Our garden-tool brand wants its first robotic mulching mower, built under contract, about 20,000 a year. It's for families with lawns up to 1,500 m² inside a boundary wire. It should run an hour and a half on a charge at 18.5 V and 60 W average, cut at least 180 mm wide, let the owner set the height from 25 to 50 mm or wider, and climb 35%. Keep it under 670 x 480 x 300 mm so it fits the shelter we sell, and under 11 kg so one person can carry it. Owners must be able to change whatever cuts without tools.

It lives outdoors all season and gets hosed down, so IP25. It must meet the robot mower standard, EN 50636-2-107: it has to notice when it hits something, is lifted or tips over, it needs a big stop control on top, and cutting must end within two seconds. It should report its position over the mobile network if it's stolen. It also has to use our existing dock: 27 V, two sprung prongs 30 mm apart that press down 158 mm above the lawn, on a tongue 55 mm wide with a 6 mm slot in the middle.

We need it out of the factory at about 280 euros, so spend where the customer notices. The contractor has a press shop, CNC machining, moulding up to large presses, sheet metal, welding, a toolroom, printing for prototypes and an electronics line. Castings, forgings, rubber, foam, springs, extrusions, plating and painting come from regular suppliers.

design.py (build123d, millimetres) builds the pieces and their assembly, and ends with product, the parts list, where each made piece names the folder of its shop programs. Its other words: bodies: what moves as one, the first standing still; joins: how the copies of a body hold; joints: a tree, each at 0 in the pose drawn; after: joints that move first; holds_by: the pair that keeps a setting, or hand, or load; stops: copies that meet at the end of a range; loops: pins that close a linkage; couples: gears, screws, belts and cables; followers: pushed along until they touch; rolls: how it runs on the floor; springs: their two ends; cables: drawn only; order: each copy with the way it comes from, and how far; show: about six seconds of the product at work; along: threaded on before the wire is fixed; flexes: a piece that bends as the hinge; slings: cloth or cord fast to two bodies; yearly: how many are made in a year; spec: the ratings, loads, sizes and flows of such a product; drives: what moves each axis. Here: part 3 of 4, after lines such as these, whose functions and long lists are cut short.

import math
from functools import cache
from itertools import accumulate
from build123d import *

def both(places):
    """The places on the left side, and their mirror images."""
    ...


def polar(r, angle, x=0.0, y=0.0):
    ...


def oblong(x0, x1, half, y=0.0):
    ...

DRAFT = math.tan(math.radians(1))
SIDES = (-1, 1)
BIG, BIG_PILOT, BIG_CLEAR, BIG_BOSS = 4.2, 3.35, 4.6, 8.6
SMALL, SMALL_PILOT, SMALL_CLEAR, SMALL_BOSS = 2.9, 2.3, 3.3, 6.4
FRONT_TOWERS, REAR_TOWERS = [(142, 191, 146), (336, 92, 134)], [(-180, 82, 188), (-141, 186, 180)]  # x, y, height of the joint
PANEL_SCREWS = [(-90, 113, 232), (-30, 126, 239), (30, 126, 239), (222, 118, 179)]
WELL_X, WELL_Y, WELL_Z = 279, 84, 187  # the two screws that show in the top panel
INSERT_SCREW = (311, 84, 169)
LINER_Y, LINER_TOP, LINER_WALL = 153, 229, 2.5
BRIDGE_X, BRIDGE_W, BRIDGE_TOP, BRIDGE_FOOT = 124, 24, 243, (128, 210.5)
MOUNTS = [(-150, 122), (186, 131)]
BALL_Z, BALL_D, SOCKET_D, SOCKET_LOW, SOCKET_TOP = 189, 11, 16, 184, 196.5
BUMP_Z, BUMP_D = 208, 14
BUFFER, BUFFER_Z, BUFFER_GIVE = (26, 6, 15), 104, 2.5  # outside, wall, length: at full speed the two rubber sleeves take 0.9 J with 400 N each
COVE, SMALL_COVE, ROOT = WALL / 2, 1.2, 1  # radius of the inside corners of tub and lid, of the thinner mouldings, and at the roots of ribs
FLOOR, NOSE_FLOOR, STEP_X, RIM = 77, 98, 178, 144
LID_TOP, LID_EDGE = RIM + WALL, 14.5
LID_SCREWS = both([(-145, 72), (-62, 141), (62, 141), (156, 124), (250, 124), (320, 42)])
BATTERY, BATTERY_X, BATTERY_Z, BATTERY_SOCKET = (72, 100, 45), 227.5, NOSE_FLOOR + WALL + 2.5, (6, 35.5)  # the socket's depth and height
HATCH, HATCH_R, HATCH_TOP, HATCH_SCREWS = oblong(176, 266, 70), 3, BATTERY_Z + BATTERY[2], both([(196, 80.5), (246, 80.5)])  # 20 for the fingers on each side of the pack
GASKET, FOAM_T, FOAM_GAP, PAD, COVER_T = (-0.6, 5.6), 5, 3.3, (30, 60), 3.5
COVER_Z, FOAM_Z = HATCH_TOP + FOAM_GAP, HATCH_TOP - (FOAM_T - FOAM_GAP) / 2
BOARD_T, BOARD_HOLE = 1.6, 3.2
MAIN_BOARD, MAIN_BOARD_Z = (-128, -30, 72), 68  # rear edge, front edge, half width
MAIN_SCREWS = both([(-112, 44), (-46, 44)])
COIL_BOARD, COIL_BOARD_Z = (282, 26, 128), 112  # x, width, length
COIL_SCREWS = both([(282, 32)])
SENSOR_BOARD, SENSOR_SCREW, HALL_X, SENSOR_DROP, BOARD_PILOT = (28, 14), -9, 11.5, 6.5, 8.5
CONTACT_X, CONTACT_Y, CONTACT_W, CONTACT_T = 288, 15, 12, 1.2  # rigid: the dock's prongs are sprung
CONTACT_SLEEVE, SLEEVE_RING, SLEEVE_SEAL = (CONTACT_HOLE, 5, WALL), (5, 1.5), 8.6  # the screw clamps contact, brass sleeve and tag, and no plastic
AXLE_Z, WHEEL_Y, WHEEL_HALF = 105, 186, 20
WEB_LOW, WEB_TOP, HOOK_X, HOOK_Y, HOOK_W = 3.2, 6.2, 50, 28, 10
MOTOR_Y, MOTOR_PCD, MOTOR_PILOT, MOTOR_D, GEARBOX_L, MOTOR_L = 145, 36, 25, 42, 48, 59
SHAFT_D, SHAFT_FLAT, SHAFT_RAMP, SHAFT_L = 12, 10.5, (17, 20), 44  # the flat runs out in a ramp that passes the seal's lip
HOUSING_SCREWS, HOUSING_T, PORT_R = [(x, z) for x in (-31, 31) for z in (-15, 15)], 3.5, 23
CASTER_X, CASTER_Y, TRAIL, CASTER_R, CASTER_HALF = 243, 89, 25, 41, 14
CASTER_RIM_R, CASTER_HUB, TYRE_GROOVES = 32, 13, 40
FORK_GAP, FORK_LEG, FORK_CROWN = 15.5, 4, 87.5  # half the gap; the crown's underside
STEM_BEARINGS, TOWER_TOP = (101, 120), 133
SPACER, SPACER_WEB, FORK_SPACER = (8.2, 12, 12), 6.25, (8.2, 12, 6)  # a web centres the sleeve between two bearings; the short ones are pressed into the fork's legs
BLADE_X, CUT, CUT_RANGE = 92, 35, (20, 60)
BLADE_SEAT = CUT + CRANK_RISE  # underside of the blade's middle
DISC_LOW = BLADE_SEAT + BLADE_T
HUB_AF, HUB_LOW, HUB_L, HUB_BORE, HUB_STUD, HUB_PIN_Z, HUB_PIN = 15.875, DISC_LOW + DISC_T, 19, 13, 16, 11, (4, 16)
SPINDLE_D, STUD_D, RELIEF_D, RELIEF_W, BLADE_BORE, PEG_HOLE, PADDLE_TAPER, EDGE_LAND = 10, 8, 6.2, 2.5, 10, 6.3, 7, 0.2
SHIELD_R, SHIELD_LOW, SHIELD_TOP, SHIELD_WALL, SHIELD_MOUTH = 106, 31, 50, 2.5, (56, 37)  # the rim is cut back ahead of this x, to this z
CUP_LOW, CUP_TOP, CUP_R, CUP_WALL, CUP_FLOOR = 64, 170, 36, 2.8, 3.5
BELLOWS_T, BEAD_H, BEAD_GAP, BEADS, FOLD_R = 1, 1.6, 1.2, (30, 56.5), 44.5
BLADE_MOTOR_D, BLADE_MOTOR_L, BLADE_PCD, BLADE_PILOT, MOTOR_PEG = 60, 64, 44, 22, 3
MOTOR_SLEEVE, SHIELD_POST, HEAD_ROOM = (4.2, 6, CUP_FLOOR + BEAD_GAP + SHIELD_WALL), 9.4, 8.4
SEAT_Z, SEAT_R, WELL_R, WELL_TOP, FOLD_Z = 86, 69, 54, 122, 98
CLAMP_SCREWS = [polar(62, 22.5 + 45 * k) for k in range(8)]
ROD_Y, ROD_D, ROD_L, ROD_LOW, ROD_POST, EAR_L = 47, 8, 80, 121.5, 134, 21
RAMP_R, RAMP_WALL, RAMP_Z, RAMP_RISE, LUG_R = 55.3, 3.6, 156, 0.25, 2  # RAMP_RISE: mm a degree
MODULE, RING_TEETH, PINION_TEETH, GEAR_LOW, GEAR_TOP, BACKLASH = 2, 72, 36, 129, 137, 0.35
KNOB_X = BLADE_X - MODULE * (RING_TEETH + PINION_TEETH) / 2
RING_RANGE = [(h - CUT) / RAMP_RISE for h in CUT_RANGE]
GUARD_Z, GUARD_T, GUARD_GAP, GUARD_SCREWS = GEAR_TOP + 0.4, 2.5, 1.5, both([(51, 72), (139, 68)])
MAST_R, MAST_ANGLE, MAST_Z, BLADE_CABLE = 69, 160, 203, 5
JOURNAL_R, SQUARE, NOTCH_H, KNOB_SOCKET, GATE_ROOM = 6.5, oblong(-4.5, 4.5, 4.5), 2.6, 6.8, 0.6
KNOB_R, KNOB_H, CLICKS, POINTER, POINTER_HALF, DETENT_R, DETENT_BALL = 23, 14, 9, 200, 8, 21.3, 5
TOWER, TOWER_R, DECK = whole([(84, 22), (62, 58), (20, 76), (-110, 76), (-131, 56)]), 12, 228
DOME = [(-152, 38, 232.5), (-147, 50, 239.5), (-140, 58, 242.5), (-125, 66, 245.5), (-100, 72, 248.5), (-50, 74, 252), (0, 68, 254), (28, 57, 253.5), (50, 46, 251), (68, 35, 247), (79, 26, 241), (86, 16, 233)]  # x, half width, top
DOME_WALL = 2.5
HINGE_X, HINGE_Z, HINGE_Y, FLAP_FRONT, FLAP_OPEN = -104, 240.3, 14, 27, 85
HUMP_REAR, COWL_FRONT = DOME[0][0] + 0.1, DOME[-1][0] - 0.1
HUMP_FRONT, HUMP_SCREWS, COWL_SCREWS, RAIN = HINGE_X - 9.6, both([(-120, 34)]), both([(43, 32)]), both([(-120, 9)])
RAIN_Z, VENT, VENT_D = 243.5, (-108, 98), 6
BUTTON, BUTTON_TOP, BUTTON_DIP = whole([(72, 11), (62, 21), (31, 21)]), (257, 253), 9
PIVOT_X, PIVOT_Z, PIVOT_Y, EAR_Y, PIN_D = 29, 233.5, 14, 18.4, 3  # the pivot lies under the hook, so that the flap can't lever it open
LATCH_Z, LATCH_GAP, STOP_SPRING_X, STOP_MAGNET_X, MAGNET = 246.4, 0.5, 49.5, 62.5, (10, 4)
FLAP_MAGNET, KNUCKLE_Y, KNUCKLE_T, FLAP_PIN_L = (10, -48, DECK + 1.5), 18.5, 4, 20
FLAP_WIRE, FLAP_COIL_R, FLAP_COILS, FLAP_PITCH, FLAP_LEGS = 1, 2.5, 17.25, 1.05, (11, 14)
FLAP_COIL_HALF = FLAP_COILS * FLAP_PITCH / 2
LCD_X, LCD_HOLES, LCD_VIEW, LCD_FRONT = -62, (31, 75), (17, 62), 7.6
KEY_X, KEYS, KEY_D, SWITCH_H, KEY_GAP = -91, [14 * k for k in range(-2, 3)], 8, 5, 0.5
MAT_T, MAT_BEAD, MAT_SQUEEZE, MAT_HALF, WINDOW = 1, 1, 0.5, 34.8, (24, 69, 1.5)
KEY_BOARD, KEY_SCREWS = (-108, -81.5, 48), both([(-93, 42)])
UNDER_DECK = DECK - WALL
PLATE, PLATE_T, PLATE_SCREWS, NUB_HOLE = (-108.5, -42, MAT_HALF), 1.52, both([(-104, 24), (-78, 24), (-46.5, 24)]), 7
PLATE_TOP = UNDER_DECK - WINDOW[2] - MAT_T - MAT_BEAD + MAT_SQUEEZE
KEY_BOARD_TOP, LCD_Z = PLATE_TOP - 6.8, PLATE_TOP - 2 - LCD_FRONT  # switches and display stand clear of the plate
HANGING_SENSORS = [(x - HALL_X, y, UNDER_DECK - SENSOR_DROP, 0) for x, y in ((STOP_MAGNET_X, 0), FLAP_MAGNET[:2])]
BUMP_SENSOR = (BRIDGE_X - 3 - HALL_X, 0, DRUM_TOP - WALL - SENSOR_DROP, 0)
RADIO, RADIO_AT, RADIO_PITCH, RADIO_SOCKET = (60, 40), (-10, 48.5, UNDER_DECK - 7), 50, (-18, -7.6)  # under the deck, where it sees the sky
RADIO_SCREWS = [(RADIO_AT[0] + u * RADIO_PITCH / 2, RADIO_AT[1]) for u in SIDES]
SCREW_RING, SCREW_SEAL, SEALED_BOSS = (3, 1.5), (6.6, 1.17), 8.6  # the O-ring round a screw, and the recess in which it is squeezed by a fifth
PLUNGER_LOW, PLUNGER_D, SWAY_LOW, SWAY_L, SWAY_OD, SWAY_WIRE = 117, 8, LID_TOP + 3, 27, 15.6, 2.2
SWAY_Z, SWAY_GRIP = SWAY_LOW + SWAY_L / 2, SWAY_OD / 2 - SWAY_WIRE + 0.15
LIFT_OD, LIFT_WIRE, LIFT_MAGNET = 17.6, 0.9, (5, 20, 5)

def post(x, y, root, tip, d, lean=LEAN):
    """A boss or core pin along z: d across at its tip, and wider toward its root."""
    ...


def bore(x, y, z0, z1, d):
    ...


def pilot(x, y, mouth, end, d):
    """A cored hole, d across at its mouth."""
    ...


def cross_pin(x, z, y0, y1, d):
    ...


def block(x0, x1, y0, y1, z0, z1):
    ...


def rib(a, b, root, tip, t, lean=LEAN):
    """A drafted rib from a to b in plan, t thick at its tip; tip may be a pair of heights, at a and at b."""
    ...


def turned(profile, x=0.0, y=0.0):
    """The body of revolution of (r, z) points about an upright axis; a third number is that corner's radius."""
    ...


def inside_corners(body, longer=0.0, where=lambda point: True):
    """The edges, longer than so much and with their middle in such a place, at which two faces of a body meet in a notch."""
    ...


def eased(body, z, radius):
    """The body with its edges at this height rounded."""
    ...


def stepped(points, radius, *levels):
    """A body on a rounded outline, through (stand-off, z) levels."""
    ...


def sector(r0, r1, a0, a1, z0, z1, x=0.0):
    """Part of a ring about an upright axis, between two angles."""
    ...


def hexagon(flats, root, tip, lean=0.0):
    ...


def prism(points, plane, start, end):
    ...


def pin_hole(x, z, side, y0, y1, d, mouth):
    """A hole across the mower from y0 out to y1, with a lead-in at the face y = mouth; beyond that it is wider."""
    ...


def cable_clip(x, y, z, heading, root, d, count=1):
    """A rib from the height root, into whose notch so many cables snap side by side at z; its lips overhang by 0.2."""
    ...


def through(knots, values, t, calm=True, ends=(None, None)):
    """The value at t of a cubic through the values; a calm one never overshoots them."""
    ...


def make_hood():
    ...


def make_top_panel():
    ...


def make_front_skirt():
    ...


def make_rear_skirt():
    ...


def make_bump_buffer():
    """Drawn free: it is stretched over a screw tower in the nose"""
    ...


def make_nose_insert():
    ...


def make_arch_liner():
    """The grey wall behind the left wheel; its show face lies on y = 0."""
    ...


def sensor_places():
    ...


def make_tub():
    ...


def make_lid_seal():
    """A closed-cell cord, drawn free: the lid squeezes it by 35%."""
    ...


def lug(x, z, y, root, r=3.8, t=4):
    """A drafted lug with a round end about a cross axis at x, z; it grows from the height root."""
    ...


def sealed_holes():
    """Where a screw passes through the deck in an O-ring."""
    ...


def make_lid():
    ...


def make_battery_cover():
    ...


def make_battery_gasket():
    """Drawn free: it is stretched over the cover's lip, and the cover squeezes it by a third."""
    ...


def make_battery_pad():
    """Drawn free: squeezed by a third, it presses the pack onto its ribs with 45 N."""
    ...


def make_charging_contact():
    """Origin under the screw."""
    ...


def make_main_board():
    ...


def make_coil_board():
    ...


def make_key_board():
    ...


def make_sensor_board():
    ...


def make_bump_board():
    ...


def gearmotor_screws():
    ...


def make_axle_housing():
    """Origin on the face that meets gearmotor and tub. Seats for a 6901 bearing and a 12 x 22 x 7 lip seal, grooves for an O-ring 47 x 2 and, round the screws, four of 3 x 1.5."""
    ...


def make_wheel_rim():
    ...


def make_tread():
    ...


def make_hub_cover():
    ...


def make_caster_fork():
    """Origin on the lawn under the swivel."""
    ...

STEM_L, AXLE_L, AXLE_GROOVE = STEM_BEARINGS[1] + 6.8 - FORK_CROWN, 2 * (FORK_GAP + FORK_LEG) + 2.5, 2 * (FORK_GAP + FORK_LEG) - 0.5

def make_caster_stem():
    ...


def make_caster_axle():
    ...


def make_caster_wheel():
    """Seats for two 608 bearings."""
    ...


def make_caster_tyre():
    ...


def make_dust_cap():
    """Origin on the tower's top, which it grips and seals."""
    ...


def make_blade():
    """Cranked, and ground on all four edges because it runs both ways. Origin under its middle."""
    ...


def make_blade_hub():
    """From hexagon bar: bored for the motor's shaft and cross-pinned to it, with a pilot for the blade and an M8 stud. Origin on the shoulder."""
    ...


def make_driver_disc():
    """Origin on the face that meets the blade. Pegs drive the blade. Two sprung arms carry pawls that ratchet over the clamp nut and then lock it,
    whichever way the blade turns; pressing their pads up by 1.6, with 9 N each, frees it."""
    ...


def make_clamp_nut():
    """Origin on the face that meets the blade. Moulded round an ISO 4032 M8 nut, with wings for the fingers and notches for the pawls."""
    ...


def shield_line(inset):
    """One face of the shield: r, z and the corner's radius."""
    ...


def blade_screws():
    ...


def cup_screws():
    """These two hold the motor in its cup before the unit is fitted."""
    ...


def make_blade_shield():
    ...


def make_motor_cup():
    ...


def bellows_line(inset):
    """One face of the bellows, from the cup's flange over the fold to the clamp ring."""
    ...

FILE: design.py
def make_bellows():
    """40 Shore A. One narrow fold rolls with 4 N, a third of the mowing unit's weight; a bead on each flange is squeezed by a quarter."""
    with BuildPart() as bellows:
        with BuildSketch(Plane.XZ):
            with BuildLine():
                faces = bellows_line(0), bellows_line(BELLOWS_T)
                for start, crown, end in faces:
                    Polyline(*start)
                    ThreePointArc(start[-1], crown, end[0])
                    Polyline(*end)
                Line(faces[0][0][0], faces[1][0][0])
                Line(faces[0][2][-1], faces[1][2][-1])
            make_face()
        revolve(axis=Axis.Z)
        add([turned([(r - 1.4, z - 0.5), (r + 1.4, z - 0.5), (r + 0.5, z - BEAD_H), (r - 0.5, z - BEAD_H)]) for r, z in zip(BEADS, (CUP_LOW, SEAT_Z))])
        heads = [polar(BLADE_PCD / 2, 90 * k) for k in range(4)]  # two clear the cup's screws, and one its gate, whichever way round it lies
        add([*(bore(x, y, CUP_LOW - 3, CUP_LOW + 1, d) for places, d in ((blade_screws(), SHIELD_POST + 0.3), (heads, HEAD_ROOM)) for x, y in places),
             *(bore(x, y, SEAT_Z - 3, SEAT_Z + 1, 6.3) for x, y in CLAMP_SCREWS)], mode=Mode.SUBTRACT)
    return bellows.part


def make_clamp_ring():
    face = SEAT_Z - BEAD_GAP
    with BuildPart() as ring:
        add(turned([(FOLD_R + 1, face), (SEAT_R - 0.6, face), (SEAT_R - 0.7, face - 3), (FOLD_R + 1.1, face - 3)]))
        add([post(x, y, face - 1, SEAT_Z, 6) for x, y in CLAMP_SCREWS])  # they set the squeeze of the bellows
        add([bore(x, y, face - 4, SEAT_Z + 1, SMALL_CLEAR) for x, y in CLAMP_SCREWS], mode=Mode.SUBTRACT)
    return ring.part


def spur_gear(teeth, phase):
    """Involute teeth of 20 degrees from GEAR_LOW to GEAR_TOP; each flank is one arc through three points of the involute."""
    pitch, pressure = MODULE * teeth / 2, math.radians(20)
    base, involute = pitch * math.cos(pressure), lambda a: math.tan(a) - a
    half = lambda r: math.degrees((math.pi * MODULE / 2 - BACKLASH / 2) / (2 * pitch) + involute(pressure) - involute(math.acos(min(base / r, 1))))
    radii, edges = (pitch - 1.25 * MODULE, pitch, pitch + MODULE), []
    for k in range(teeth):
        a = phase + 360 * k / teeth
        rising, falling = [polar(r, a - half(r)) for r in radii], [polar(r, a + half(r)) for r in radii[::-1]]
        edges += [Edge.make_three_point_arc(*rising), Edge.make_line(rising[2], falling[0]), Edge.make_three_point_arc(*falling), Edge.make_line(falling[2], polar(radii[0], a + 360 / teeth - half(radii[0])))]
    return Solid.extrude(Face(Wire(edges)).moved(Pos(0, 0, GEAR_LOW)), (0, 0, GEAR_TOP - GEAR_LOW))


def make_cam_ring():
    """A gear under two ramps, each half a turn long, on which the cup's lugs ride."""
    root, outer, peak = MODULE * (RING_TEETH / 2 - 1.25), RAMP_R + RAMP_WALL, RAMP_Z + RAMP_RISE * (RING_RANGE[1] + 10) + 1
    foot = 90 - RING_RANGE[0] + 10

    def over_ramp(turn):
        low, span = RAMP_Z - RAMP_RISE * (foot - 90), 183
        path = Edge.make_helix(360 * RAMP_RISE, span * RAMP_RISE, RAMP_R, lefthand=True)
        room = Solid.sweep(Face(Wire.make_polygon([(48, 0, 0), (66, 0, 0), (66, 0, 60), (48, 0, 60)])), Wire(path), is_frenet=True)
        return room.rotate(Axis.Z, turn + foot).translate((0, 0, low))
    with BuildPart() as ring:
        add(turned([(RAMP_R + 0.5, WELL_TOP), (outer, WELL_TOP), (outer + 0.2, GEAR_TOP - 1), (outer - 0.25, peak), (RAMP_R + 0.65, peak), (RAMP_R + 0.1, GEAR_TOP - 1), (RAMP_R + 0.24, WELL_TOP + 0.4)]))
        for turn in (0, 180):
            add(over_ramp(turn), mode=Mode.SUBTRACT)
        add(spur_gear(RING_TEETH, 0) - turned([(0, GEAR_LOW - 1), (root - 2.4, GEAR_LOW - 1), (root - 2.5, GEAR_TOP - 3), (RAMP_R + 2, GEAR_TOP - 3), (RAMP_R + 2, GEAR_TOP + 1), (0, GEAR_TOP + 1)]))
        fillet(inside_corners(ring.part, longer=RAMP_R), SMALL_COVE)
    return ring.part


def make_height_pinion():
    """Its hollow shaft stands on the tub's post and reaches up through the deck, where a square takes the knob."""
    root = MODULE * (PINION_TEETH / 2 - 1.25)
    with BuildPart() as pinion:
        add(spur_gear(PINION_TEETH, 180 / PINION_TEETH))
        add(turned([(8.8, GEAR_LOW - 1), (root - 2.4, GEAR_LOW - 1), (root - 2.5, GEAR_TOP - 3), (8.9, GEAR_TOP - 3)]), mode=Mode.SUBTRACT)
        add(turned([(0, GEAR_TOP - 1), (8.9, GEAR_TOP - 1), (7.9, DECK - 9.4), (JOURNAL_R + 0.05, DECK - 9.4), (JOURNAL_R - 0.04, DECK), (JOURNAL_R - 0.3, DECK + 0.4), (0, DECK + 0.4)]))
        add(stepped(SQUARE, 1, (0.1, DECK), (0, DECK + 7)))
        add([turned([(0, GEAR_LOW - 1), (6.3, GEAR_LOW - 1), (5.5, GEAR_LOW + 0.6), (4.55, DECK - 13), (3.6, DECK - 11), (3.4, DECK - 3.5), (0, DECK - 3.5)]), pilot(0, 0, DECK + 7.1, DECK - 1, SMALL_PILOT)], mode=Mode.SUBTRACT)
    return pinion.part


def make_gear_cover():
    """Shuts the teeth off from the harness and holds the cam ring down; two masts carry the blade motor's cables over the ramps."""
    gears = [(x, MODULE * (teeth / 2 + 1) + GUARD_GAP) for x, teeth in ((BLADE_X, RING_TEETH), (KNOB_X, PINION_TEETH))]
    high, low = GUARD_Z + GUARD_T, GEAR_LOW + 1
    with BuildPart() as cover:
        add([post(x, 0, GUARD_Z, high, 2 * r + 4.4, DRAFT) for x, r in gears])
        add([post(x, y, GUARD_Z, high, 14, DRAFT) for x, y in GUARD_SCREWS])
        add([post(x, 0, GUARD_Z, low, 2 * r + 3.8) for x, r in gears])
        add([eased(post(x, 0, low - 1, GUARD_Z, 2 * r), GUARD_Z, SMALL_COVE) for x, r in gears], mode=Mode.SUBTRACT)
        for a in (MAST_ANGLE, -MAST_ANGLE):
            add([cable_clip(*polar(MAST_R, a, BLADE_X), MAST_Z, a, high - 1, BLADE_CABLE), rib(*(polar(MAST_R + by, a, BLADE_X) for by in (-5, 5)), high - 1, MAST_Z - 8, 1.6)])
        add([bore(x, y, low, high + 1, d) for x, y, d in ((BLADE_X, 0, 2 * (RAMP_R + RAMP_WALL) + 3.2), (KNOB_X, 0, 20), *((x, y, SMALL_CLEAR) for x, y in GUARD_SCREWS))], mode=Mode.SUBTRACT)
    return cover.part


def make_height_knob():
    """Origin 0.4 above the deck. Notches in its rim take the detent's ball, one for each 5 mm of cutting height."""
    with BuildPart() as knob:
        add(turned([(0, 0), (8.6, 0), (8.8, KNOB_H - 2.5, SMALL_COVE), (KNOB_R - 3.6, KNOB_H - 2.5, SMALL_COVE), (KNOB_R - 3.4, 0), (KNOB_R, 0), (KNOB_R - 0.3, KNOB_H - 1.5), (KNOB_R - 1.8, KNOB_H), (0, KNOB_H)]))
        add(sector(KNOB_R - 1, KNOB_R + 4, POINTER - POINTER_HALF, POINTER + POINTER_HALF, 0, 3))
        add([post(*polar(KNOB_R + 2.6, a), KNOB_H + 1, 4, 8, 0.04) for a in range(10, 360, 20)], mode=Mode.SUBTRACT)  # finger flutes
        add([prism([(-NOTCH_H - 0.2, -0.2), (NOTCH_H + 0.2, -0.2), (0, NOTCH_H)], Plane.XZ, -KNOB_R - 1, 5 - KNOB_R).rotate(Axis.Z, 360 / CLICKS * k) for k in range(CLICKS)], mode=Mode.SUBTRACT)
        socket = stepped(SQUARE, 1, (0.2, -1), (0.07, KNOB_SOCKET + GATE_ROOM)) - post(0, 0, KNOB_H, KNOB_SOCKET, 5.2)  # round the screw's land it clears the pinion's gate
        add([socket, bore(0, 0, 5, KNOB_H, SMALL_CLEAR), eased(post(0, 0, KNOB_H + 1, 9.3, 11), 9.3, SMALL_COVE)], mode=Mode.SUBTRACT)
    return knob.part


# ---- Console
def dome_row(x):
    knots = [row[0] for row in DOME]
    return [through(knots, [row[k] for row in DOME], x) for k in (1, 2)]


@cache
def dome(inset):
    """The swell of rain sensor housing, flap and cowl, or what lies so far within it; it reaches below the deck."""
    def rim(x, half, high):
        turns = [math.pi * k / 8 for k in range(9)]
        points = [Vector(x, half * math.copysign(abs(math.cos(t)) ** 0.8, math.cos(t)) * (1 - 0.04 * math.sin(t)), DECK - 2 + (high - DECK + 2) * abs(math.sin(t)) ** 0.8) for t in turns]
        points[0].Z = points[-1].Z = DECK - 2
        return Wire([Edge.make_spline(points, parameters=list(range(9))), Edge.make_line(points[-1], points[0])])
    x0, x1, rims = DOME[0][0], DOME[-1][0], []
    for k in range(25):
        s = (1 - math.cos(math.pi * (0.08 + 0.84 * k / 24))) / 2
        s = (s - 0.0157) / 0.9686
        x = x0 + (x1 - x0) * min(max(s, 0), 1)
        half, high = dome_row(x)
        rims.append(rim(x + inset * (1 - 2 * s) ** 9, half - inset * 1.25, high - inset * (1 - 0.3 * (1 - 2 * s) ** 10)))
    return Solid.make_loft(rims)


def dome_shell(x0, x1, rear_lean=0.0, front_lean=0.0):
    """The swell's wall between two cuts, which may lean inward."""
    return (dome(0) & prism([(x0, DECK), (x1, DECK), (x1 - front_lean * 42, DECK + 42), (x0 + rear_lean * 42, DECK + 42)], Plane.XZ, -90, 90)) - dome(DOME_WALL)


def dome_bosses(places, d):
    return Compound([post(x, y, 260, DECK, d) - pilot(x, y, DECK - 0.1, 261, SMALL_PILOT) for x, y in places]).intersect(dome(DOME_WALL / 2)).solids()


def flap_tail(more=0.0):
    """What is cut from the flap's rear edge so that it can swing."""
    return prism([(HINGE_X - 30, DECK - 5), (HINGE_X + 6.5 + more, DECK - 5), (HINGE_X - 7 + more, HINGE_Z + 2), (HINGE_X - 7 + more, 270), (HINGE_X - 30, 270)], Plane.XZ, -110, 110)


def make_flap():
    with BuildPart() as flap:
        add(dome_shell(HINGE_X - 9, FLAP_FRONT))
        add(flap_tail(), mode=Mode.SUBTRACT)
        # Knuckles, stiffening ribs, the spring's seat, the magnet's boss and the tongue that the stop button's hook holds
        inside = [lug(HINGE_X, HINGE_Z, side * KNUCKLE_Y, 260, 3.6, KNUCKLE_T) for side in SIDES] + [rib((HINGE_X + 12, side * 38), (FLAP_FRONT - 6, side * 38), 260, (242, 245), 1.4) for side in SIDES]
        inside += [rib((HINGE_X, side * KNUCKLE_Y), (KNOB_X - 12, side * KNUCKLE_Y), 260, (HINGE_Z - 3, 249), 1.8) for side in SIDES]
        inside += [rib((HINGE_X + 7, FLAP_COIL_HALF), (HINGE_X + FLAP_LEGS[1] + 1, FLAP_COIL_HALF), 260, HINGE_Z + FLAP_COIL_R + FLAP_WIRE / 2, 2.4, 0.009), post(*FLAP_MAGNET[:2], 260, FLAP_MAGNET[2], MAGNET[0] + 3)]
        add(Compound([*inside, block(FLAP_FRONT - 2.4, FLAP_FRONT, -9, 9, LATCH_Z - 3, 260)]).intersect(dome(DOME_WALL / 2)).solids())
        add(prism([(FLAP_FRONT - 1, LATCH_Z - 2.9), (FLAP_FRONT + 1.4, LATCH_Z - 2.9), (FLAP_FRONT + 3, LATCH_Z - 1), (FLAP_FRONT + 3, LATCH_Z), (FLAP_FRONT - 1, LATCH_Z)], Plane.XZ, -8, 8))
        add([*(flap_pin_hole(side) for side in SIDES), magnet_pocket(*FLAP_MAGNET) & dome(DOME_WALL)], mode=Mode.SUBTRACT)
    return flap.part


def make_rain_sensor_housing():
    with BuildPart() as hump:
        add(dome_shell(HUMP_REAR, HUMP_FRONT, rear_lean=0.03))
        add([*dome_bosses(HUMP_SCREWS, SEALED_BOSS), *Compound([post(x, y, 260, DECK, SEALED_BOSS) for x, y in RAIN]).intersect(dome(DOME_WALL / 2)).solids()])
        add([turned([(0, DECK - 1), (1.8, DECK - 1), (1.6, RAIN_Z), (3.2, RAIN_Z), (3.6, 255), (0, 255)], x, y) for x, y in RAIN], mode=Mode.SUBTRACT)
    return hump.part


def flap_pin_hole(side):
    """A pin goes in through each flank of the flap; its knurl bites into the knuckle, and the two meet in the spring's coil."""
    return pin_hole(HINGE_X, HINGE_Z, side, HINGE_Y, 120, PIN_D - 0.06, KNUCKLE_Y + KNUCKLE_T / 2)


def magnet_pocket(x, y, z):
    """For a disc magnet whose underside, its south pole, lies on z; it is cored out up to the wall."""
    r, high = MAGNET[0] / 2, z + MAGNET[1]
    return turned([(0, z - 0.5), (r + 0.1, z - 0.5), (r + 0.04, high), (r - 0.5, high), (r - 0.8, 260), (0, 260)], x, y)


def button_window(more=0.0):
    return stepped([(x + (3.4 if x > 40 else -12), y) for x, y in BUTTON], 4, (0.8 + more, DECK - 3), (1.2 + more, 270))


def make_console_cowl():
    with BuildPart() as cowl:
        add(dome_shell(FLAP_FRONT + 1, COWL_FRONT, front_lean=0.03))
        add(dome_bosses(COWL_SCREWS, SEALED_BOSS))
        add(button_window(), mode=Mode.SUBTRACT)
    return cowl.part


def button_foot(rise=0.0):
    """All under the stop button's lower edge: its heel rests on the deck, and its sloping sole meets the deck when it is pressed."""
    tip = math.radians(BUTTON_DIP)
    sole = lambda x: PIVOT_Z + ((x - PIVOT_X) * math.sin(tip) - (PIVOT_Z - DECK)) / math.cos(tip)
    knee = PIVOT_X + (PIVOT_Z - DECK) * math.tan(tip / 2) * -1
    return prism([(-20, DECK + rise), (knee, DECK + rise), (130, sole(130) + rise), (130, 180), (-20, 180)], Plane.XZ, -70, 70)


def button_body(inset):
    rear, front = BUTTON_TOP
    body = stepped(BUTTON, 4, (-inset, DECK - 1), (-inset - 0.6, 262))
    crown = Edge.make_three_point_arc((25, -30, rear - 0.4 - inset), (50, -30, rear - 0.8 - inset), (76, -30, front - 2 - inset))
    return body - Solid.extrude(Face(Wire([crown, *Wire.make_polygon([crown @ 1, (76, -30, 270), (25, -30, 270), crown @ 0], close=False).edges()])), (0, 60, 0))


def button_notches(more=0.0):
    """They lean 4 degrees, since the mould's halves shut on their flanks."""
    return [rib((PIVOT_X, side * PIVOT_Y), (PIVOT_X + 6.5, side * PIVOT_Y), DECK - 2, PIVOT_Z + 5 + more, 4.4 + 2 * more, math.tan(math.radians(4))) for side in SIDES]

def make_stop_button():
    heel, hook = BUTTON[2][0], LATCH_Z + LATCH_GAP
    r, seat = MAGNET[0] / 2, DECK + 6.5
    with BuildPart() as button:
        add(button_body(0))
        fillet(button.faces().sort_by(Axis.Z)[-1].edges(), 2)
        # Ears for the pivot pin, and notches beside them for the lid's lugs
        add([rib((PIVOT_X - 7, side * EAR_Y), (heel + 4, side * EAR_Y), DECK - 1, PIVOT_Z + 4, 3) for side in SIDES])
        room = button_body(2.2)
        add([room.fillet(SMALL_COVE, room.faces().sort_by(Axis.Z)[-1].edges()), button_foot(), *button_notches()], mode=Mode.SUBTRACT)
        # Hook for the flap, seat for the spring and pocket for the magnet
        add(prism([(heel + 1.5, hook), (heel - 2.4, hook), (heel - 2.4, hook + 1.2), (heel + 0.4, hook + 4.8), (heel + 1.5, hook + 4.8)], Plane.XZ, -8, 8))
        add([post(STOP_SPRING_X, 0, BUTTON_TOP[0] - 2.2, DECK + 20, 10.6), post(STOP_SPRING_X, 0, DECK + 21, DECK + 17, 7.6),
             *(s & button_body(1.1) for s in (post(STOP_MAGNET_X, 0, BUTTON_TOP[0], seat, 2 * r + 3), rib((STOP_MAGNET_X + 2, 0), (BUTTON[0][0], 0), BUTTON_TOP[0], seat + 0.3, 8)))])
        add([pilot(STOP_SPRING_X, 0, DECK + 16, BUTTON_TOP[0] - 3, 5), cross_pin(PIVOT_X, PIVOT_Z, -30, 30, PIN_D - 0.06), magnet_pocket(STOP_MAGNET_X, 0, seat) & button_body(2.2)], mode=Mode.SUBTRACT)
    return button.part


def make_flap_spring():
    """Shutting the flap winds it tighter."""
    r, half, (low, high) = FLAP_COIL_R, FLAP_COIL_HALF, FLAP_LEGS
    with BuildPart() as spring:
        add(cross_pin(0, 0, -half - FLAP_WIRE / 2, half + FLAP_WIRE / 2, 2 * r + FLAP_WIRE) - cross_pin(0, 0, -half - 1, half + 1, 2 * r - FLAP_WIRE))
        add([Solid.make_cylinder(FLAP_WIRE / 2 - 0.01, length, Plane(start, z_dir=way)) for length, start, way in ((low, (-r, -half, 0), (0, 0, -1)), (high, (0, half, r), (1, 0, 0)))])
    return spring.part


def make_keypad():
    """Origin on the clamp plate, drawn free. One bead runs round the keys and one round the window; plate and window flange squeeze them against the deck by 0.5, with 140 N in all."""
    low = WINDOW[2]
    high, key_top = low + MAT_T, DECK + 2 - PLATE_TOP
    keys, view = oblong(KEY_X - 7.5, KEY_X + 7.5, MAT_HALF - 1), oblong(LCD_X - LCD_VIEW[0] / 2, LCD_X + LCD_VIEW[0] / 2, LCD_VIEW[1] / 2)
    ridge = lambda points, by, root, tip, land: stepped(points, 2, (by + 0.8, root), (by + land / 2, tip)) - stepped(points, 2, (by - 0.8, root), (by - land / 2, tip))
    with BuildPart() as mat:
        add(stepped(oblong(KEY_X - 8.5, LCD_X + WINDOW[0] / 2 - 0.4, MAT_HALF), 2, (0, low), (0, high)))
        add([ridge(keys, 0, high, high + MAT_BEAD, 0.4), ridge(view, 1.8, high, high + MAT_BEAD, 0.4), ridge(keys, 0, low, 0, 1.4)])
        for y in KEYS:  # each key, and the nub that reaches through the plate
            add([turned([(0, high), (KEY_D / 2, high), (KEY_D / 2 - 0.2, key_top - 0.6), (KEY_D / 2 - 1, key_top), (0, key_top)], KEY_X, y), post(KEY_X, y, low, KEY_BOARD_TOP + SWITCH_H + KEY_GAP - PLATE_TOP, 4, 0.05)])
        add([stepped(view, 2, (0, 0), (0, high + 0.1)), *(bore(x, y, 0, high + 0.1, SMALL_BOSS + 0.4) for x, y in PLATE_SCREWS[2:4])], mode=Mode.SUBTRACT)
    return mat.part


def make_clamp_plate():
    """It alone carries the seals' squeeze; its underside lies on z = 0."""
    rear, front, half = PLATE
    with BuildPart() as plate:
        with BuildSketch():
            with Locations(((rear + front) / 2, 0)):
                RectangleRounded(front - rear, 2 * half, 3)
            with Locations((LCD_X, 0)):
                RectangleRounded(*LCD_VIEW, 2, mode=Mode.SUBTRACT)
            with Locations(*((KEY_X, y) for y in KEYS)):
                Circle(NUB_HOLE / 2, mode=Mode.SUBTRACT)
            with Locations(*PLATE_SCREWS):
                Circle(SMALL_CLEAR / 2, mode=Mode.SUBTRACT)
        extrude(amount=PLATE_T)
    return plate.part


def make_display_window():
    """Origin on the clamp plate, which presses its flange against the keypad."""
    with BuildPart() as window:
        with BuildSketch():
            RectangleRounded(*WINDOW[:2], 2)
        extrude(amount=WINDOW[2])
        with BuildSketch(Plane.XY.offset(WINDOW[2])):
            RectangleRounded(LCD_VIEW[0] - 0.4, LCD_VIEW[1] - 0.4, 2)
        extrude(amount=2.4, taper=2)
    return window.part


# ---- Hood mounts
def make_mount_plunger():
    """Origin on the lid. Its stem slides in the lid's bush; the sway spring is screwed onto its upper spigot, 0.3 tight, and the magnet sits on the lower one."""
    grip, low = SWAY_GRIP, PLUNGER_LOW - LID_TOP
    with BuildPart() as plunger:
        add(turned([(0, low), (PLUNGER_D / 2 - 0.3, low), (PLUNGER_D / 2 + 0.1, 0), (10, 0), (9.9, 3), (grip, 3), (grip, 8), (grip - 0.8, 9), (0, 9)]))
        add(post(0, 0, low + 1, low - LIFT_MAGNET[2] + 0.3, LIFT_MAGNET[0] - 0.25))
        add([pilot(0, 0, low - LIFT_MAGNET[2], low + 9, SMALL_PILOT), turned([(0, low + 12), (1.3, low + 12), (1.6, 2), (3.2, 3), (3.4, 10), (0, 10)])], mode=Mode.SUBTRACT)
    return plunger.part


def make_mount_head():
    """Origin on top of the sway spring."""
    grip, centre, neck = SWAY_GRIP, BALL_Z - SWAY_LOW - SWAY_L, 3.7
    with BuildPart() as head:
        add(turned([(0, -6), (grip - 0.8, -6), (grip, -5), (grip, 0), (SWAY_OD / 2, 0), (SWAY_OD / 2, 2.5), (neck + 1, 2.5), (neck, 3.5), (neck, centre), (0, centre)]))
        with Locations((0, 0, centre)):
            Sphere(BALL_D / 2)
        add(turned([(0, -7), (3.4, -7), (3.2, -1), (2.1, 0.5), (1.9, centre + 2.4), (0, centre + 2.4)]), mode=Mode.SUBTRACT)
    return head.part


def make_mount_socket():
    """Origin at the ball's centre; its lip snaps behind the ball."""
    low, high = SOCKET_LOW - BALL_Z, SOCKET_TOP - BALL_Z
    with BuildPart() as socket:
        add(turned([(4.9, low + 2.4), (6.4, low), (SOCKET_D / 2 + 0.08, low), (SOCKET_D / 2 - 0.04, high - 0.8), (SOCKET_D / 2 - 0.6, high), (0, high), (0, 0), (4.9, 0)]))
        Sphere(BALL_D / 2, mode=Mode.SUBTRACT)
    return socket.part


def coil(outer, wire, length):
    with BuildPart() as spring:
        with BuildSketch():
            Circle(outer / 2)
            Circle(outer / 2 - wire, mode=Mode.SUBTRACT)
        extrude(amount=length)
    return spring.part


SPRINGS = {"sway": (SWAY_OD, SWAY_WIRE, SWAY_L), "lift": (LIFT_OD, LIFT_WIRE, RIM - PLUNGER_LOW), "stop": (9.6, 0.7, 20), "detent": (4.7, 0.6, 12.25)}  # outside, wire, fitted length


def make_sway_spring():
    return coil(*SPRINGS["sway"])


def make_lift_spring():
    return coil(*SPRINGS["lift"])


def make_stop_spring():
    return coil(*SPRINGS["stop"])


def make_detent_spring():
    return coil(*SPRINGS["detent"])


# ---- Bought parts, drawn simply to their sizes
def screw(d, length, head_d, head_h, key, point=0.0, dome=0.3):
    """Origin under the head; the shank points down."""
    tip = [(0, -length), (d * 0.1, -length), (d / 2, point - length)] if point else [(0, -length), (d * 0.38, -length), (d / 2, d * 0.12 - length)]
    with BuildPart() as part:
        add(turned([*tip, (d / 2, 0), (head_d / 2, 0), (head_d / 2, head_h * (1 - dome * 1.5)), (head_d / 2 * (1 - dome * 1.1), head_h), (0, head_h)]))
        add(hexagon(key, head_h + 1, head_h * 0.4), mode=Mode.SUBTRACT)
    return part.part


def tapping(d, length):
    return screw(d, length, 1.9 * d, 0.83 * d, 0.7 * d, 0.8 * d)


def ring(bore_d, outer, width):
    return coil(outer, (outer - bore_d) / 2, width)


def bearing(bore_d, outer, width):
    """Inner and outer ring."""
    race = bore_d + 0.32 * (outer - bore_d)
    return ring(bore_d, race, width), ring(race + 0.3, outer, width)


def nut(d, flats, height):
    with BuildPart() as part:
        add(hexagon(flats, 0, height))
        add(bore(0, 0, 0, height, d), mode=Mode.SUBTRACT)
    return part.part


def pin(d, length, edge=0.3):
    with BuildPart() as part:
        add(turned([(0, 0), (d / 2 - edge, 0), (d / 2, edge), (d / 2, length - edge), (d / 2 - edge, length), (0, length)]))
    return part.part


def o_ring(bore_d, cord):
    with BuildPart() as part:
        Torus((bore_d + cord) / 2, cord / 2)
    return part.part


def make_ball():
    with BuildPart() as ball:
        Sphere(DETENT_BALL / 2)
    return ball.part


def make_e_clip():
    with BuildPart() as clip:
        add(bore(0, 0, 0, 0.9, 14))
        add([bore(0, 0, 0, 1, 7), block(0, 8, -2.9, 2.9, 0, 1)], mode=Mode.SUBTRACT)
    return clip.part


def make_lock_nut():
    with BuildPart() as part:
        add(nut(3, 5.5, 2.4))
        add(turned([(1.5, 2.4), (2.6, 2.4), (2.6, 3.6), (2.2, 4), (1.5, 4)]))
    return part.part


def make_lip_seal():
    """Drawn free: its lip 0.2 into the shaft, its rubber case 0.15 into the seat. The lip points outward, against the wet, and the shaft goes in along it."""
    with BuildPart() as seal:
        add(turned([(6, 0), (10.8, 0), (11.15, 0.6), (11.15, 6.4), (10.8, 7), (9.8, 7), (9.8, 1.4), (7.4, 1.4), (7.6, 5.5), (5.8, 5), (5.8, 4), (6.6, 2)]))
    return seal.part


def make_gearmotor():
    """Planetary gearbox, motor and Hall encoder with its socket; the shaft points up from z = 0."""
    back, tail = -GEARBOX_L, -GEARBOX_L - MOTOR_L
    with BuildPart() as motor:
        add(turned([(6.1, 2.2), (MOTOR_PILOT / 2, 2.2), (MOTOR_PILOT / 2, 0), (MOTOR_D / 2 - 0.4, 0), (MOTOR_D / 2, -0.4), (MOTOR_D / 2, -9), (MOTOR_D / 2 - 0.4, -9.3), (MOTOR_D / 2, -9.6), (MOTOR_D / 2, back),
                    (19, back), (19, tail + 12), (18, tail + 12), (18, tail + 1), (17, tail), (0, tail), (0, -10), (6.1, -10)]))
        add(block(-7.5, 7.5, 10, 20.5, tail + 2, tail + 9))
        add([block(-6.5, 6.5, 16, 23, tail + 3, tail + 8), *(bore(x, y, -8, 1, 3) for x, y in gearmotor_screws())], mode=Mode.SUBTRACT)
    return motor.part


def make_gearmotor_shaft():
    with BuildPart() as shaft:
        add(turned([(0, -9.9), (SHAFT_D / 2, -9.9), (SHAFT_D / 2, SHAFT_L - 1), (SHAFT_D / 2 - 0.6, SHAFT_L), (2.5, SHAFT_L), (2.5, SHAFT_L - 14), (0, SHAFT_L - 14)]))
        add(prism([(SHAFT_D / 2 + 0.1, SHAFT_RAMP[0]), (SHAFT_FLAT - SHAFT_D / 2, SHAFT_RAMP[1]), (SHAFT_FLAT - SHAFT_D / 2, SHAFT_L + 1), (SHAFT_D / 2 + 0.1, SHAFT_L + 1)], Plane.XZ, -7, 7), mode=Mode.SUBTRACT)
    return shaft.part


def make_blade_motor():
    """Its flange lies on z = 0 and the shaft points down."""
    r, shaft = BLADE_MOTOR_D / 2, SPINDLE_D / 2 + 0.1
    with BuildPart() as motor:
        add(turned([(shaft, -2), (BLADE_PILOT / 2, -2), (BLADE_PILOT / 2, 0), (r - 0.5, 0), (r, 0.5), (r, 11), (r - 1, 11), (r - 1, BLADE_MOTOR_L - 12), (r, BLADE_MOTOR_L - 12), (r, BLADE_MOTOR_L - 2),
                    (r - 2, BLADE_MOTOR_L), (9, BLADE_MOTOR_L), (8, BLADE_MOTOR_L + 2), (0, BLADE_MOTOR_L + 2), (0, 12), (shaft, 12)]))
        add([*(bore(x, y, -1, 10, 4) for x, y in blade_screws() + cup_screws()), bore(-BLADE_PCD / 2, 0, -1, 4, MOTOR_PEG)], mode=Mode.SUBTRACT)
    return motor.part


def make_blade_motor_shaft():
    r, end = SPINDLE_D / 2, HUB_LOW + HUB_L - HUB_BORE - CUP_LOW - CUP_FLOOR
    with BuildPart() as shaft:
        add(turned([(0, end), (r - 0.4, end), (r, end + 0.4), (r, 11.9), (0, 11.9)]))
        add(Solid.make_cylinder(HUB_PIN[0] / 2, 20, Plane((-10, 0, HUB_LOW + HUB_PIN_Z - CUP_LOW - CUP_FLOOR), z_dir=(1, 0, 0))), mode=Mode.SUBTRACT)
    return shaft.part


def make_battery():
    """Ten 18650 cells and their protection board in a case, with a keyed socket; origin in the middle of its underside."""
    deep, z = BATTERY_SOCKET
    with BuildPart() as pack:
        Box(*BATTERY, align=(Align.CENTER, Align.CENTER, Align.MIN))
        fillet(pack.edges().filter_by(Axis.Y), 5)
        add(block(-BATTERY[0], deep - BATTERY[0] / 2, -6.5, 6.5, z - 4, z + 4) - block(-BATTERY[0], 0, -1.5, 1.5, z + 2.5, z + 5), mode=Mode.SUBTRACT)
    return pack.part


def make_display():
    """Module of 80 x 36; its board's front lies on z = 0."""
    with BuildPart() as lcd:
        add([block(-18, 18, -40, 40, -1.6, 0), block(-12.15, 12.15, -35.65, 35.65, 0, LCD_FRONT), bore(2, -16, -3.6, -1, 16), bore(2, 16, -3.6, -1, 16)])
        with GridLocations(*LCD_HOLES, 2, 2):
            Hole(1.25)
    return lcd.part


def make_radio():
    """Board with patch antenna, shield can and socket; its top face lies on z = 0."""
    (w, l), (x, z) = RADIO, RADIO_SOCKET
    with BuildPart() as radio:
        add([block(-w / 2, w / 2, -l / 2, l / 2, -1.6, 0), block(-12.5, 12.5, -12.5, 12.5, 0, 5), block(-12, 16, -14, 14, -4.6, -1), block(x - 2.3, x + 2.3, -5, 5, z, -1)])
        add([bore(u * RADIO_PITCH / 2, 0, -2, 1, 3.2) for u in SIDES], mode=Mode.SUBTRACT)
    return radio.part


def make_vent():
    """A soft plug under a breathing membrane, which lets the buzzer out, too. Origin under its head."""
    r = VENT_D / 2 + 0.15
    with BuildPart() as vent:
        add(turned([(r - 1.4, -5), (r - 0.5, -5), (r, -4), (r, 0), (r + 3, 0), (r + 3, 2), (r + 2, 3), (0, 3), (0, 2.4), (r - 1.4, 2.4)]))
    return vent.part


def make_solder_tag():
    with BuildPart() as tag:
        add([bore(0, 0, 0, 0.5, 7), block(-12, 0, -2, 2, 0, 0.5)])
        add(bore(0, 0, -1, 1, 3.2), mode=Mode.SUBTRACT)
    return tag.part


# ---- Places
HOME = Location()
MOWER = Pos(BLADE_X, 0, 0)
OVER = Rot(180, 0, 0)


def down(x, y, z):
    """A screw that is driven downward, its head on z."""
    return Pos(x, y, z)


def upward(x, y, z):
    return Pos(x, y, z) * OVER


def axle(side, y):
    """On the drive axle, y from the middle, with z pointing outward."""
    return Pos(0, side * y, AXLE_Z) * Rot(-side * 90, 0, 0)


def swivel(side, z=0.0):
    return Pos(CASTER_X, side * CASTER_Y, z)


def caster_axle(side, y=0.0):
    """On a caster's axle, y outward of its middle, with z pointing inward."""
    return swivel(side) * Pos(-TRAIL, side * y, CASTER_R) * Rot(side * 90, 0, 0)


def sensors():
    """Four lift sensors, then those of stop button, flap and bump."""
    return [*(Pos(x, y, z) * Rot(0, 0, a) for x, y, z, a in sensor_places()), *(Pos(x, y, z) * Rot(0, 0, a) * OVER for x, y, z, a in (*HANGING_SENSORS, BUMP_SENSOR))]


DETENT_AT = polar(DETENT_R, 90, KNOB_X)
DETENT_Z = DECK + 0.4 + NOTCH_H - DETENT_BALL / math.sqrt(2) - 0.01
TERMINALS = [*(Pos(CONTACT_X, side * CONTACT_Y, RIM - 0.5) for side in SIDES), *(Pos(x, y, UNDER_DECK - 0.5) * Rot(0, 0, math.copysign(90, -y)) for x, y in RAIN)]
MAGNET_LOW = PLUNGER_LOW - LIFT_MAGNET[2]
LEG_OUT = FORK_GAP + FORK_LEG - 0.3
SIDE_NAMES = {-1: "right", 1: "left"}

if __name__ == "__main__":
    big_screw, small_screw, long_screw, liner_screw = tapping(BIG, 16), tapping(SMALL, 9.5), tapping(SMALL, 13), tapping(SMALL, 19)
    caster_inner, caster_outer = bearing(8, 22, 7)
    axle_inner, axle_outer = bearing(12, 24, 6)
    caster_bearings = [place for side in SIDES for place in (*(swivel(side, z) for z in STEM_BEARINGS), caster_axle(side, CASTER_HUB), caster_axle(side, 7 - CASTER_HUB))]

    def at(piece, places):
        return [place * piece for place in places]

    assembly = Compound(children=[
        HOME * make_tub(),  # Tub-1
        HOME * make_lid(),  # Lid-1
        HOME * make_lid_seal(),  # Lid seal-1
        HOME * make_hood(),  # Hood-1
        HOME * make_top_panel(),  # Top panel-1
        HOME * make_front_skirt(),  # Front skirt-1
        HOME * make_rear_skirt(),  # Rear skirt-1
        *at(make_bump_buffer(), [Pos(x, y, BUFFER_Z) for x, y, _ in both(FRONT_TOWERS[1:])]),  # Bump buffer
        HOME * make_nose_insert(),  # Nose insert-1
        *at(make_arch_liner(), [Rot(0, 0, 90 - side * 90) * Pos(0, LINER_Y, 0) for side in SIDES]),  # Arch liner
        *at(make_mount_plunger(), [Pos(x, y, LID_TOP) for x, y in both(MOUNTS)]),  # Mount plunger
        *at(make_lift_spring(), [Pos(x, y, PLUNGER_LOW) for x, y in both(MOUNTS)]),  # Lift spring
        *at(ring(*LIFT_MAGNET), [Pos(x, y, MAGNET_LOW) for x, y in both(MOUNTS)]),  # Lift magnet
        *at(ring(3.2, 9, 0.8), [upward(x, y, MAGNET_LOW) for x, y in both(MOUNTS)]),  # Magnet washer
        *at(make_sway_spring(), [Pos(x, y, SWAY_LOW) for x, y in both(MOUNTS)]),  # Sway spring
        *at(make_mount_head(), [Pos(x, y, SWAY_LOW + SWAY_L) for x, y in both(MOUNTS)]),  # Mount head
        *at(make_mount_socket(), [Pos(x, y, BALL_Z) for x, y in both(MOUNTS)]),  # Mount socket
        Pos(BRIDGE_X, 0, BUMP_Z) * pin(*MAGNET, 0.2),  # Bump magnet-1
        *at(make_axle_housing(), [axle(side, MOTOR_Y) for side in SIDES]),  # Axle housing
        *at(make_gearmotor(), [axle(side, MOTOR_Y) * Rot(0, 0, 90 + side * 90) for side in SIDES]),  # Gearmotor
        *at(make_gearmotor_shaft(), [axle(side, MOTOR_Y) for side in SIDES]),  # Gearmotor shaft
        *at(axle_inner, [axle(side, MOTOR_Y + 2.5) for side in SIDES]),  # Axle bearing inner ring
        *at(axle_outer, [axle(side, MOTOR_Y + 2.5) for side in SIDES]),  # Axle bearing outer ring
        *at(make_lip_seal(), [axle(side, MOTOR_Y + 10.5) for side in SIDES]),  # Axle seal
        *at(o_ring(47, 2), [axle(side, MOTOR_Y + 0.75) for side in SIDES]),  # Housing O-ring
        *at(screw(3, 10, 5.5, 3, 2.5, dome=0.08), [axle(side, MOTOR_Y + HOUSING_T) * Pos(x, y) for side in SIDES for x, y in gearmotor_screws()]),  # Gearmotor screw
        *at(o_ring(*SCREW_RING), [axle(side, MOTOR_Y + SCREW_SEAL[1] / 2) * Pos(x, y) for side in SIDES for x, y in gearmotor_screws()]),  # Screw O-ring
        *at(o_ring(*SCREW_RING), [Pos(x, y, DECK - SCREW_SEAL[1] / 2) for x, y in sealed_holes()]),  # Lid O-ring
        *at(make_wheel_rim(), [axle(side, WHEEL_Y) for side in SIDES]),  # Wheel rim
        *at(make_tread(), [axle(side, WHEEL_Y) for side in SIDES]),  # Tread
        *at(make_hub_cover(), [axle(side, WHEEL_Y) for side in SIDES]),  # Hub cover
        *at(ring(5.3, 15, 1.2), [axle(side, WHEEL_Y + WEB_TOP) for side in SIDES]),  # Wheel washer
        *at(screw(5, 12, 9.5, 2.75, 3, dome=0.5), [axle(side, WHEEL_Y + WEB_TOP + 1.2) for side in SIDES]),  # Wheel screw
        *at(make_caster_fork(), [swivel(side) for side in SIDES]),  # Caster fork
        *at(make_caster_stem(), [swivel(side, FORK_CROWN) for side in SIDES]),  # Caster stem
        *at(make_caster_axle(), [caster_axle(side, LEG_OUT) for side in SIDES]),  # Caster axle
        *at(make_e_clip(), [caster_axle(side, LEG_OUT - AXLE_GROOVE) for side in SIDES]),  # Axle clip
        *at(make_caster_wheel(), [caster_axle(side) for side in SIDES]),  # Caster wheel
        *at(make_caster_tyre(), [caster_axle(side) for side in SIDES]),  # Caster tyre
        *at(caster_inner, caster_bearings),  # Caster bearing inner ring
        *at(caster_outer, caster_bearings),  # Caster bearing outer ring
        *at(ring(*SPACER), [swivel(side, STEM_BEARINGS[0] + 7) for side in SIDES]),  # Stem spacer
        *at(ring(*SPACER), [caster_axle(side, SPACER[2] / 2) for side in SIDES]),  # Wheel spacer
        *at(ring(*FORK_SPACER), [caster_axle(side, y) for side in SIDES for y in (LEG_OUT, FORK_SPACER[2] - LEG_OUT)]),  # Fork spacer
        *at(ring(4.3, 12, 1), [swivel(side, STEM_BEARINGS[1] + 7) for side in SIDES]),  # Stem washer
        *at(screw(4, 10, 8, 3.1, 2.5), [swivel(side, STEM_BEARINGS[1] + 8) for side in SIDES]),  # Stem screw
        *at(make_dust_cap(), [swivel(side, TOWER_TOP) for side in SIDES]),  # Dust cap
        MOWER * make_motor_cup(),  # Motor cup-1
        MOWER * make_blade_shield(),  # Blade shield-1
        MOWER * make_bellows(),  # Bellows-1
        MOWER * make_clamp_ring(),  # Clamp ring-1
        MOWER * make_cam_ring(),  # Cam ring-1
        HOME * make_gear_cover(),  # Gear cover-1
        *at(pin(ROD_D, ROD_L, 0.6), [Pos(BLADE_X, side * ROD_Y, ROD_LOW) for side in SIDES]),  # Guide rod
        MOWER * Pos(0, 0, CUP_LOW + CUP_FLOOR) * make_blade_motor(),  # Blade motor-1
        MOWER * Pos(0, 0, CUP_LOW + CUP_FLOOR) * make_blade_motor_shaft(),  # Blade motor shaft-1
        MOWER * Pos(0, 0, CUP_LOW + CUP_FLOOR - 0.75) * o_ring(52, 2),  # Motor O-ring-1
        *at(screw(4, 16, 7.6, 2.2, 2.5, dome=0.5), [MOWER * upward(x, y, shield_line(SHIELD_WALL)[0][1]) for x, y in blade_screws()]),  # Blade motor screw
        *at(ring(*MOTOR_SLEEVE), [MOWER * upward(x, y, CUP_LOW + CUP_FLOOR) for x, y in blade_screws()]),  # Motor sleeve
        *at(screw(4, 10, 7.6, 2.2, 2.5, dome=0.5), [MOWER * upward(x, y, CUP_LOW) for x, y in cup_screws()]),  # Cup screw
        MOWER * Pos(0, 0, HUB_LOW) * make_blade_hub(),  # Blade hub-1
        MOWER * Pos(-HUB_PIN[1] / 2, 0, HUB_LOW + HUB_PIN_Z) * Rot(0, 90, 0) * pin(*HUB_PIN, 0.4),  # Hub pin-1
        MOWER * Pos(0, 0, DISC_LOW) * make_driver_disc(),  # Driver disc-1
        MOWER * Pos(0, 0, BLADE_SEAT) * make_blade(),  # Blade-1
        MOWER * Pos(0, 0, BLADE_SEAT) * make_clamp_nut(),  # Clamp nut-1
        MOWER * Pos(0, 0, BLADE_SEAT - 9.8) * nut(8, 13, 6.8),  # Clamp nut core-1
        Pos(KNOB_X, 0, 0) * make_height_pinion(),  # Height pinion-1
        Pos(KNOB_X, 0, DECK + 0.4) * make_height_knob(),  # Height knob-1
        Pos(KNOB_X, 0, DECK - 1.4) * o_ring(2 * JOURNAL_R, 2),  # Knob O-ring-1
        Pos(*DETENT_AT, DETENT_Z) * make_ball(),  # Detent ball-1
        Pos(*DETENT_AT, DECK - 14.5) * make_detent_spring(),  # Detent spring-1
        HOME * make_flap(),  # Flap-1
        *at(pin(PIN_D, FLAP_PIN_L, 0.6), [Pos(HINGE_X, 0, HINGE_Z) * Rot(-side * 90, 0, 0) for side in SIDES]),  # Flap pin
        Pos(*FLAP_MAGNET) * pin(*MAGNET, 0.2),  # Flap magnet-1
        Pos(HINGE_X, 0, HINGE_Z) * make_flap_spring(),  # Flap spring-1
        HOME * make_stop_button(),  # Stop button-1
        Pos(PIVOT_X, -20, PIVOT_Z) * Rot(-90, 0, 0) * pin(PIN_D, 40, 0.6),  # Pivot pin-1
        Pos(STOP_SPRING_X, 0, DECK) * make_stop_spring(),  # Stop spring-1
        Pos(STOP_MAGNET_X, 0, DECK + 6.5) * pin(*MAGNET, 0.2),  # Stop magnet-1
        HOME * make_console_cowl(),  # Console cowl-1
        HOME * make_rain_sensor_housing(),  # Rain sensor housing-1
        *at(screw(3, 25, 5.6, 2.4, 2), [down(x, y, RAIN_Z) for x, y in RAIN]),  # Rain electrode
        Pos(*VENT, LID_TOP) * make_vent(),  # Vent-1
        Pos(0, 0, PLATE_TOP) * make_keypad(),  # Keypad-1
        Pos(LCD_X, 0, PLATE_TOP) * make_display_window(),  # Display window-1
        Pos(0, 0, PLATE_TOP - PLATE_T) * make_clamp_plate(),  # Clamp plate-1
        Pos(LCD_X, 0, LCD_Z) * make_display(),  # Display-1
        *at(tapping(2.2, 6.5), [upward(LCD_X + u * LCD_HOLES[0] / 2, v * LCD_HOLES[1] / 2, LCD_Z - 1.6) for u in SIDES for v in SIDES]),  # Display screw
        Pos(0, 0, KEY_BOARD_TOP - BOARD_T) * make_key_board(),  # Key board-1
        Pos(0, 0, MAIN_BOARD_Z) * make_main_board(),  # Main board-1
        Pos(0, 0, COIL_BOARD_Z) * make_coil_board(),  # Coil board-1
        *at(make_sensor_board(), sensors()[:-1]),  # Sensor board
        sensors()[-1] * make_bump_board(),  # Bump board-1
        Pos(*RADIO_AT) * make_radio(),  # Radio module-1
        Pos(BATTERY_X, 0, BATTERY_Z) * make_battery(),  # Battery-1
        Pos(0, 0, FOAM_Z) * make_battery_gasket(),  # Battery gasket-1
        Pos(BATTERY_X, 0, FOAM_Z) * make_battery_pad(),  # Battery pad-1
        HOME * make_battery_cover(),  # Battery cover-1
        *at(make_charging_contact(), [Pos(CONTACT_X, side * CONTACT_Y, LID_TOP) for side in SIDES]),  # Charging contact
        *at(screw(3, 10, 5.6, 2.4, 2), [down(CONTACT_X, side * CONTACT_Y, LID_TOP + CONTACT_T) for side in SIDES]),  # Contact screw
        *at(ring(*CONTACT_SLEEVE), [Pos(CONTACT_X, side * CONTACT_Y, RIM) for side in SIDES]),  # Contact sleeve
        *at(o_ring(*SLEEVE_RING), [Pos(CONTACT_X, side * CONTACT_Y, LID_TOP - SCREW_SEAL[1] / 2) for side in SIDES]),  # Contact O-ring
        *at(make_solder_tag(), TERMINALS),  # Contact tag
        *at(make_lock_nut(), [place * OVER for place in TERMINALS]),  # Contact nut
        *at(big_screw, [down(x, y, LID_TOP) for x, y in LID_SCREWS]),  # Lid screw
        *at(big_screw, [axle(side, MOTOR_Y + HOUSING_T) * Pos(x, y) for side in SIDES for x, y in HOUSING_SCREWS]),  # Housing screw
        *at(big_screw, [down(x, y, COVER_Z + COVER_T) for x, y in HATCH_SCREWS]),  # Battery screw
        *at(big_screw, [upward(x, y, z - 3) for x, y, z in both(FRONT_TOWERS + REAR_TOWERS)]),  # Skirt screw
        *at(big_screw, [down(x, y, WELL_Z + 3) for x, y in both([(WELL_X, WELL_Y)])]),  # Top screw
        *at(long_screw, [upward(x, y, z - 6.5) for x, y, z in both(PANEL_SCREWS[::3])]),  # Panel screw
        *at(liner_screw, [upward(x, side * y, LINER_TOP - 2.9) for side in SIDES for x, y, _ in PANEL_SCREWS[1:3]]),  # Liner screw
        *at(small_screw, [down(x, y, z + 2.5) for x, y, z in both([INSERT_SCREW])]),  # Insert screw
        *at(long_screw, [upward(x, y, MAGNET_LOW - 0.8) for x, y in both(MOUNTS)]),  # Plunger screw
        *at(long_screw, [MOWER * upward(x, y, SEAT_Z - BEAD_GAP - 3) for x, y in CLAMP_SCREWS]),  # Clamp ring screw
        *at(long_screw, [upward(x, y, UNDER_DECK) for x, y in HUMP_SCREWS + COWL_SCREWS]),  # Console screw
        *at(small_screw, [upward(x, y, PLATE_TOP - PLATE_T) for x, y in PLATE_SCREWS]),  # Plate screw
        *at(small_screw, [down(x, y, GUARD_Z + GUARD_T) for x, y in GUARD_SCREWS]),  # Gear cover screw
        Pos(KNOB_X, 0, DECK + 9.7) * small_screw,  # Knob screw-1
        *at(small_screw, [*(down(x, y, MAIN_BOARD_Z + BOARD_T) for x, y in MAIN_SCREWS), *(down(x, y, COIL_BOARD_Z + BOARD_T) for x, y in COIL_SCREWS),
                          *(upward(x, y, KEY_BOARD_TOP - BOARD_T) for x, y in KEY_SCREWS), *(upward(x, y, RADIO_AT[2] - BOARD_T) for x, y in RADIO_SCREWS)]),  # Board screw
        *at(small_screw, [place * Pos(SENSOR_SCREW, 0, BOARD_T) for place in sensors()]),  # Sensor screw
    ])


# ---- The product
def n(piece, *numbers):
    return [f"{piece}-{k}" for k in numbers]


def first(piece, count):
    return n(piece, *range(1, count + 1))


def put(copies, way, travel):
    return {"put": copies if isinstance(copies, list) else [copies], "from": list(way), "travel": travel}


def made(name, material, finish, **more):
    return {name: {"folder": name.lower().replace(" ", "_"), "material": material, "finish": finish, **more}}


def tapped(d, pitch, places, z0, z1):
    return [{"male": False, "d": d, "pitch": pitch, "from": [x, y, z0], "to": [x, y, z1]} for x, y in places]


ABOVE, BELOW = (0, 0, 1), (0, 0, -1)
ORANGE, WHITE, GREY, BLACK, STEEL = "#f27a08 plastic", "#ececec plastic", "#3e3e3e plastic", "#1c1c1c plastic", "stainless steel"
GEARMOTOR = "planetary gear motor 42 mm, 18 V 25 W, 100:1, 46 rpm, 4 N m, shaft 12, Hall encoder"
BLADE_MOTOR = "brushless motor 60 mm, 18 V 80 W, 4450 rpm, 0.17 N m, shaft 10 with a cross hole, Hall sensors, thermistor, two ball bearings"

def drive_steps(k, side):
    """One wheel drive, built aside. The seal goes in last: until then a tube through its seat backs the bearing's inner ring, while the shaft is drawn home by its M5 thread."""
    out, inward = (0, side, 0), (0, -side, 0)
    return [{"put": n("Axle housing", k)}, put([f"Axle bearing inner ring-{k}", f"Axle bearing outer ring-{k}"], inward, 20), put([f"Housing O-ring-{k}", *n("Screw O-ring", *range(4 * k - 3, 4 * k + 1))], inward, 10),
            put([f"Gearmotor-{k}", f"Gearmotor shaft-{k}"], inward, 60), put(n("Gearmotor screw", *range(4 * k - 3, 4 * k + 1)), out, 25), put(n("Axle seal", k), out, 40)]


def caster_steps(k, side):
    """One caster: its wheel, and then its fork, built aside. The tyre is cured on the wheel in its mould, not pushed on"""
    out, inward = (0, side, 0), (0, -side, 0)
    rings = lambda j: [f"Caster bearing inner ring-{j}", f"Caster bearing outer ring-{j}"]
    wheel = [{"put": n("Caster wheel", k)}, put(n("Caster tyre", k), out, 30), put(rings(4 * k - 1), out, 20), put(n("Wheel spacer", k), inward, 25), put(rings(4 * k), inward, 20)]
    return [{"group": f"caster wheel {k}", "steps": wheel},
            {"group": f"caster {k}", "steps": [{"put": n("Caster fork", k)}, put(n("Caster stem", k), BELOW, 80), put(n("Fork spacer", 2 * k - 1), out, 10), put(n("Fork spacer", 2 * k), inward, 10),
                                               put(f"@caster wheel {k}", BELOW, 70), put(n("Caster axle", k), out, 50), put(n("Axle clip", k), (-1, 0, 0), 15)]},
            put(rings(4 * k - 3), BELOW, 20), put(n("Stem spacer", k), ABOVE, 35), put(rings(4 * k - 2), ABOVE, 20), put(f"@caster {k}", BELOW, 60),
            put(n("Stem washer", k), ABOVE, 15), put(n("Stem screw", k), ABOVE, 25), put(n("Dust cap", k), ABOVE, 15)]
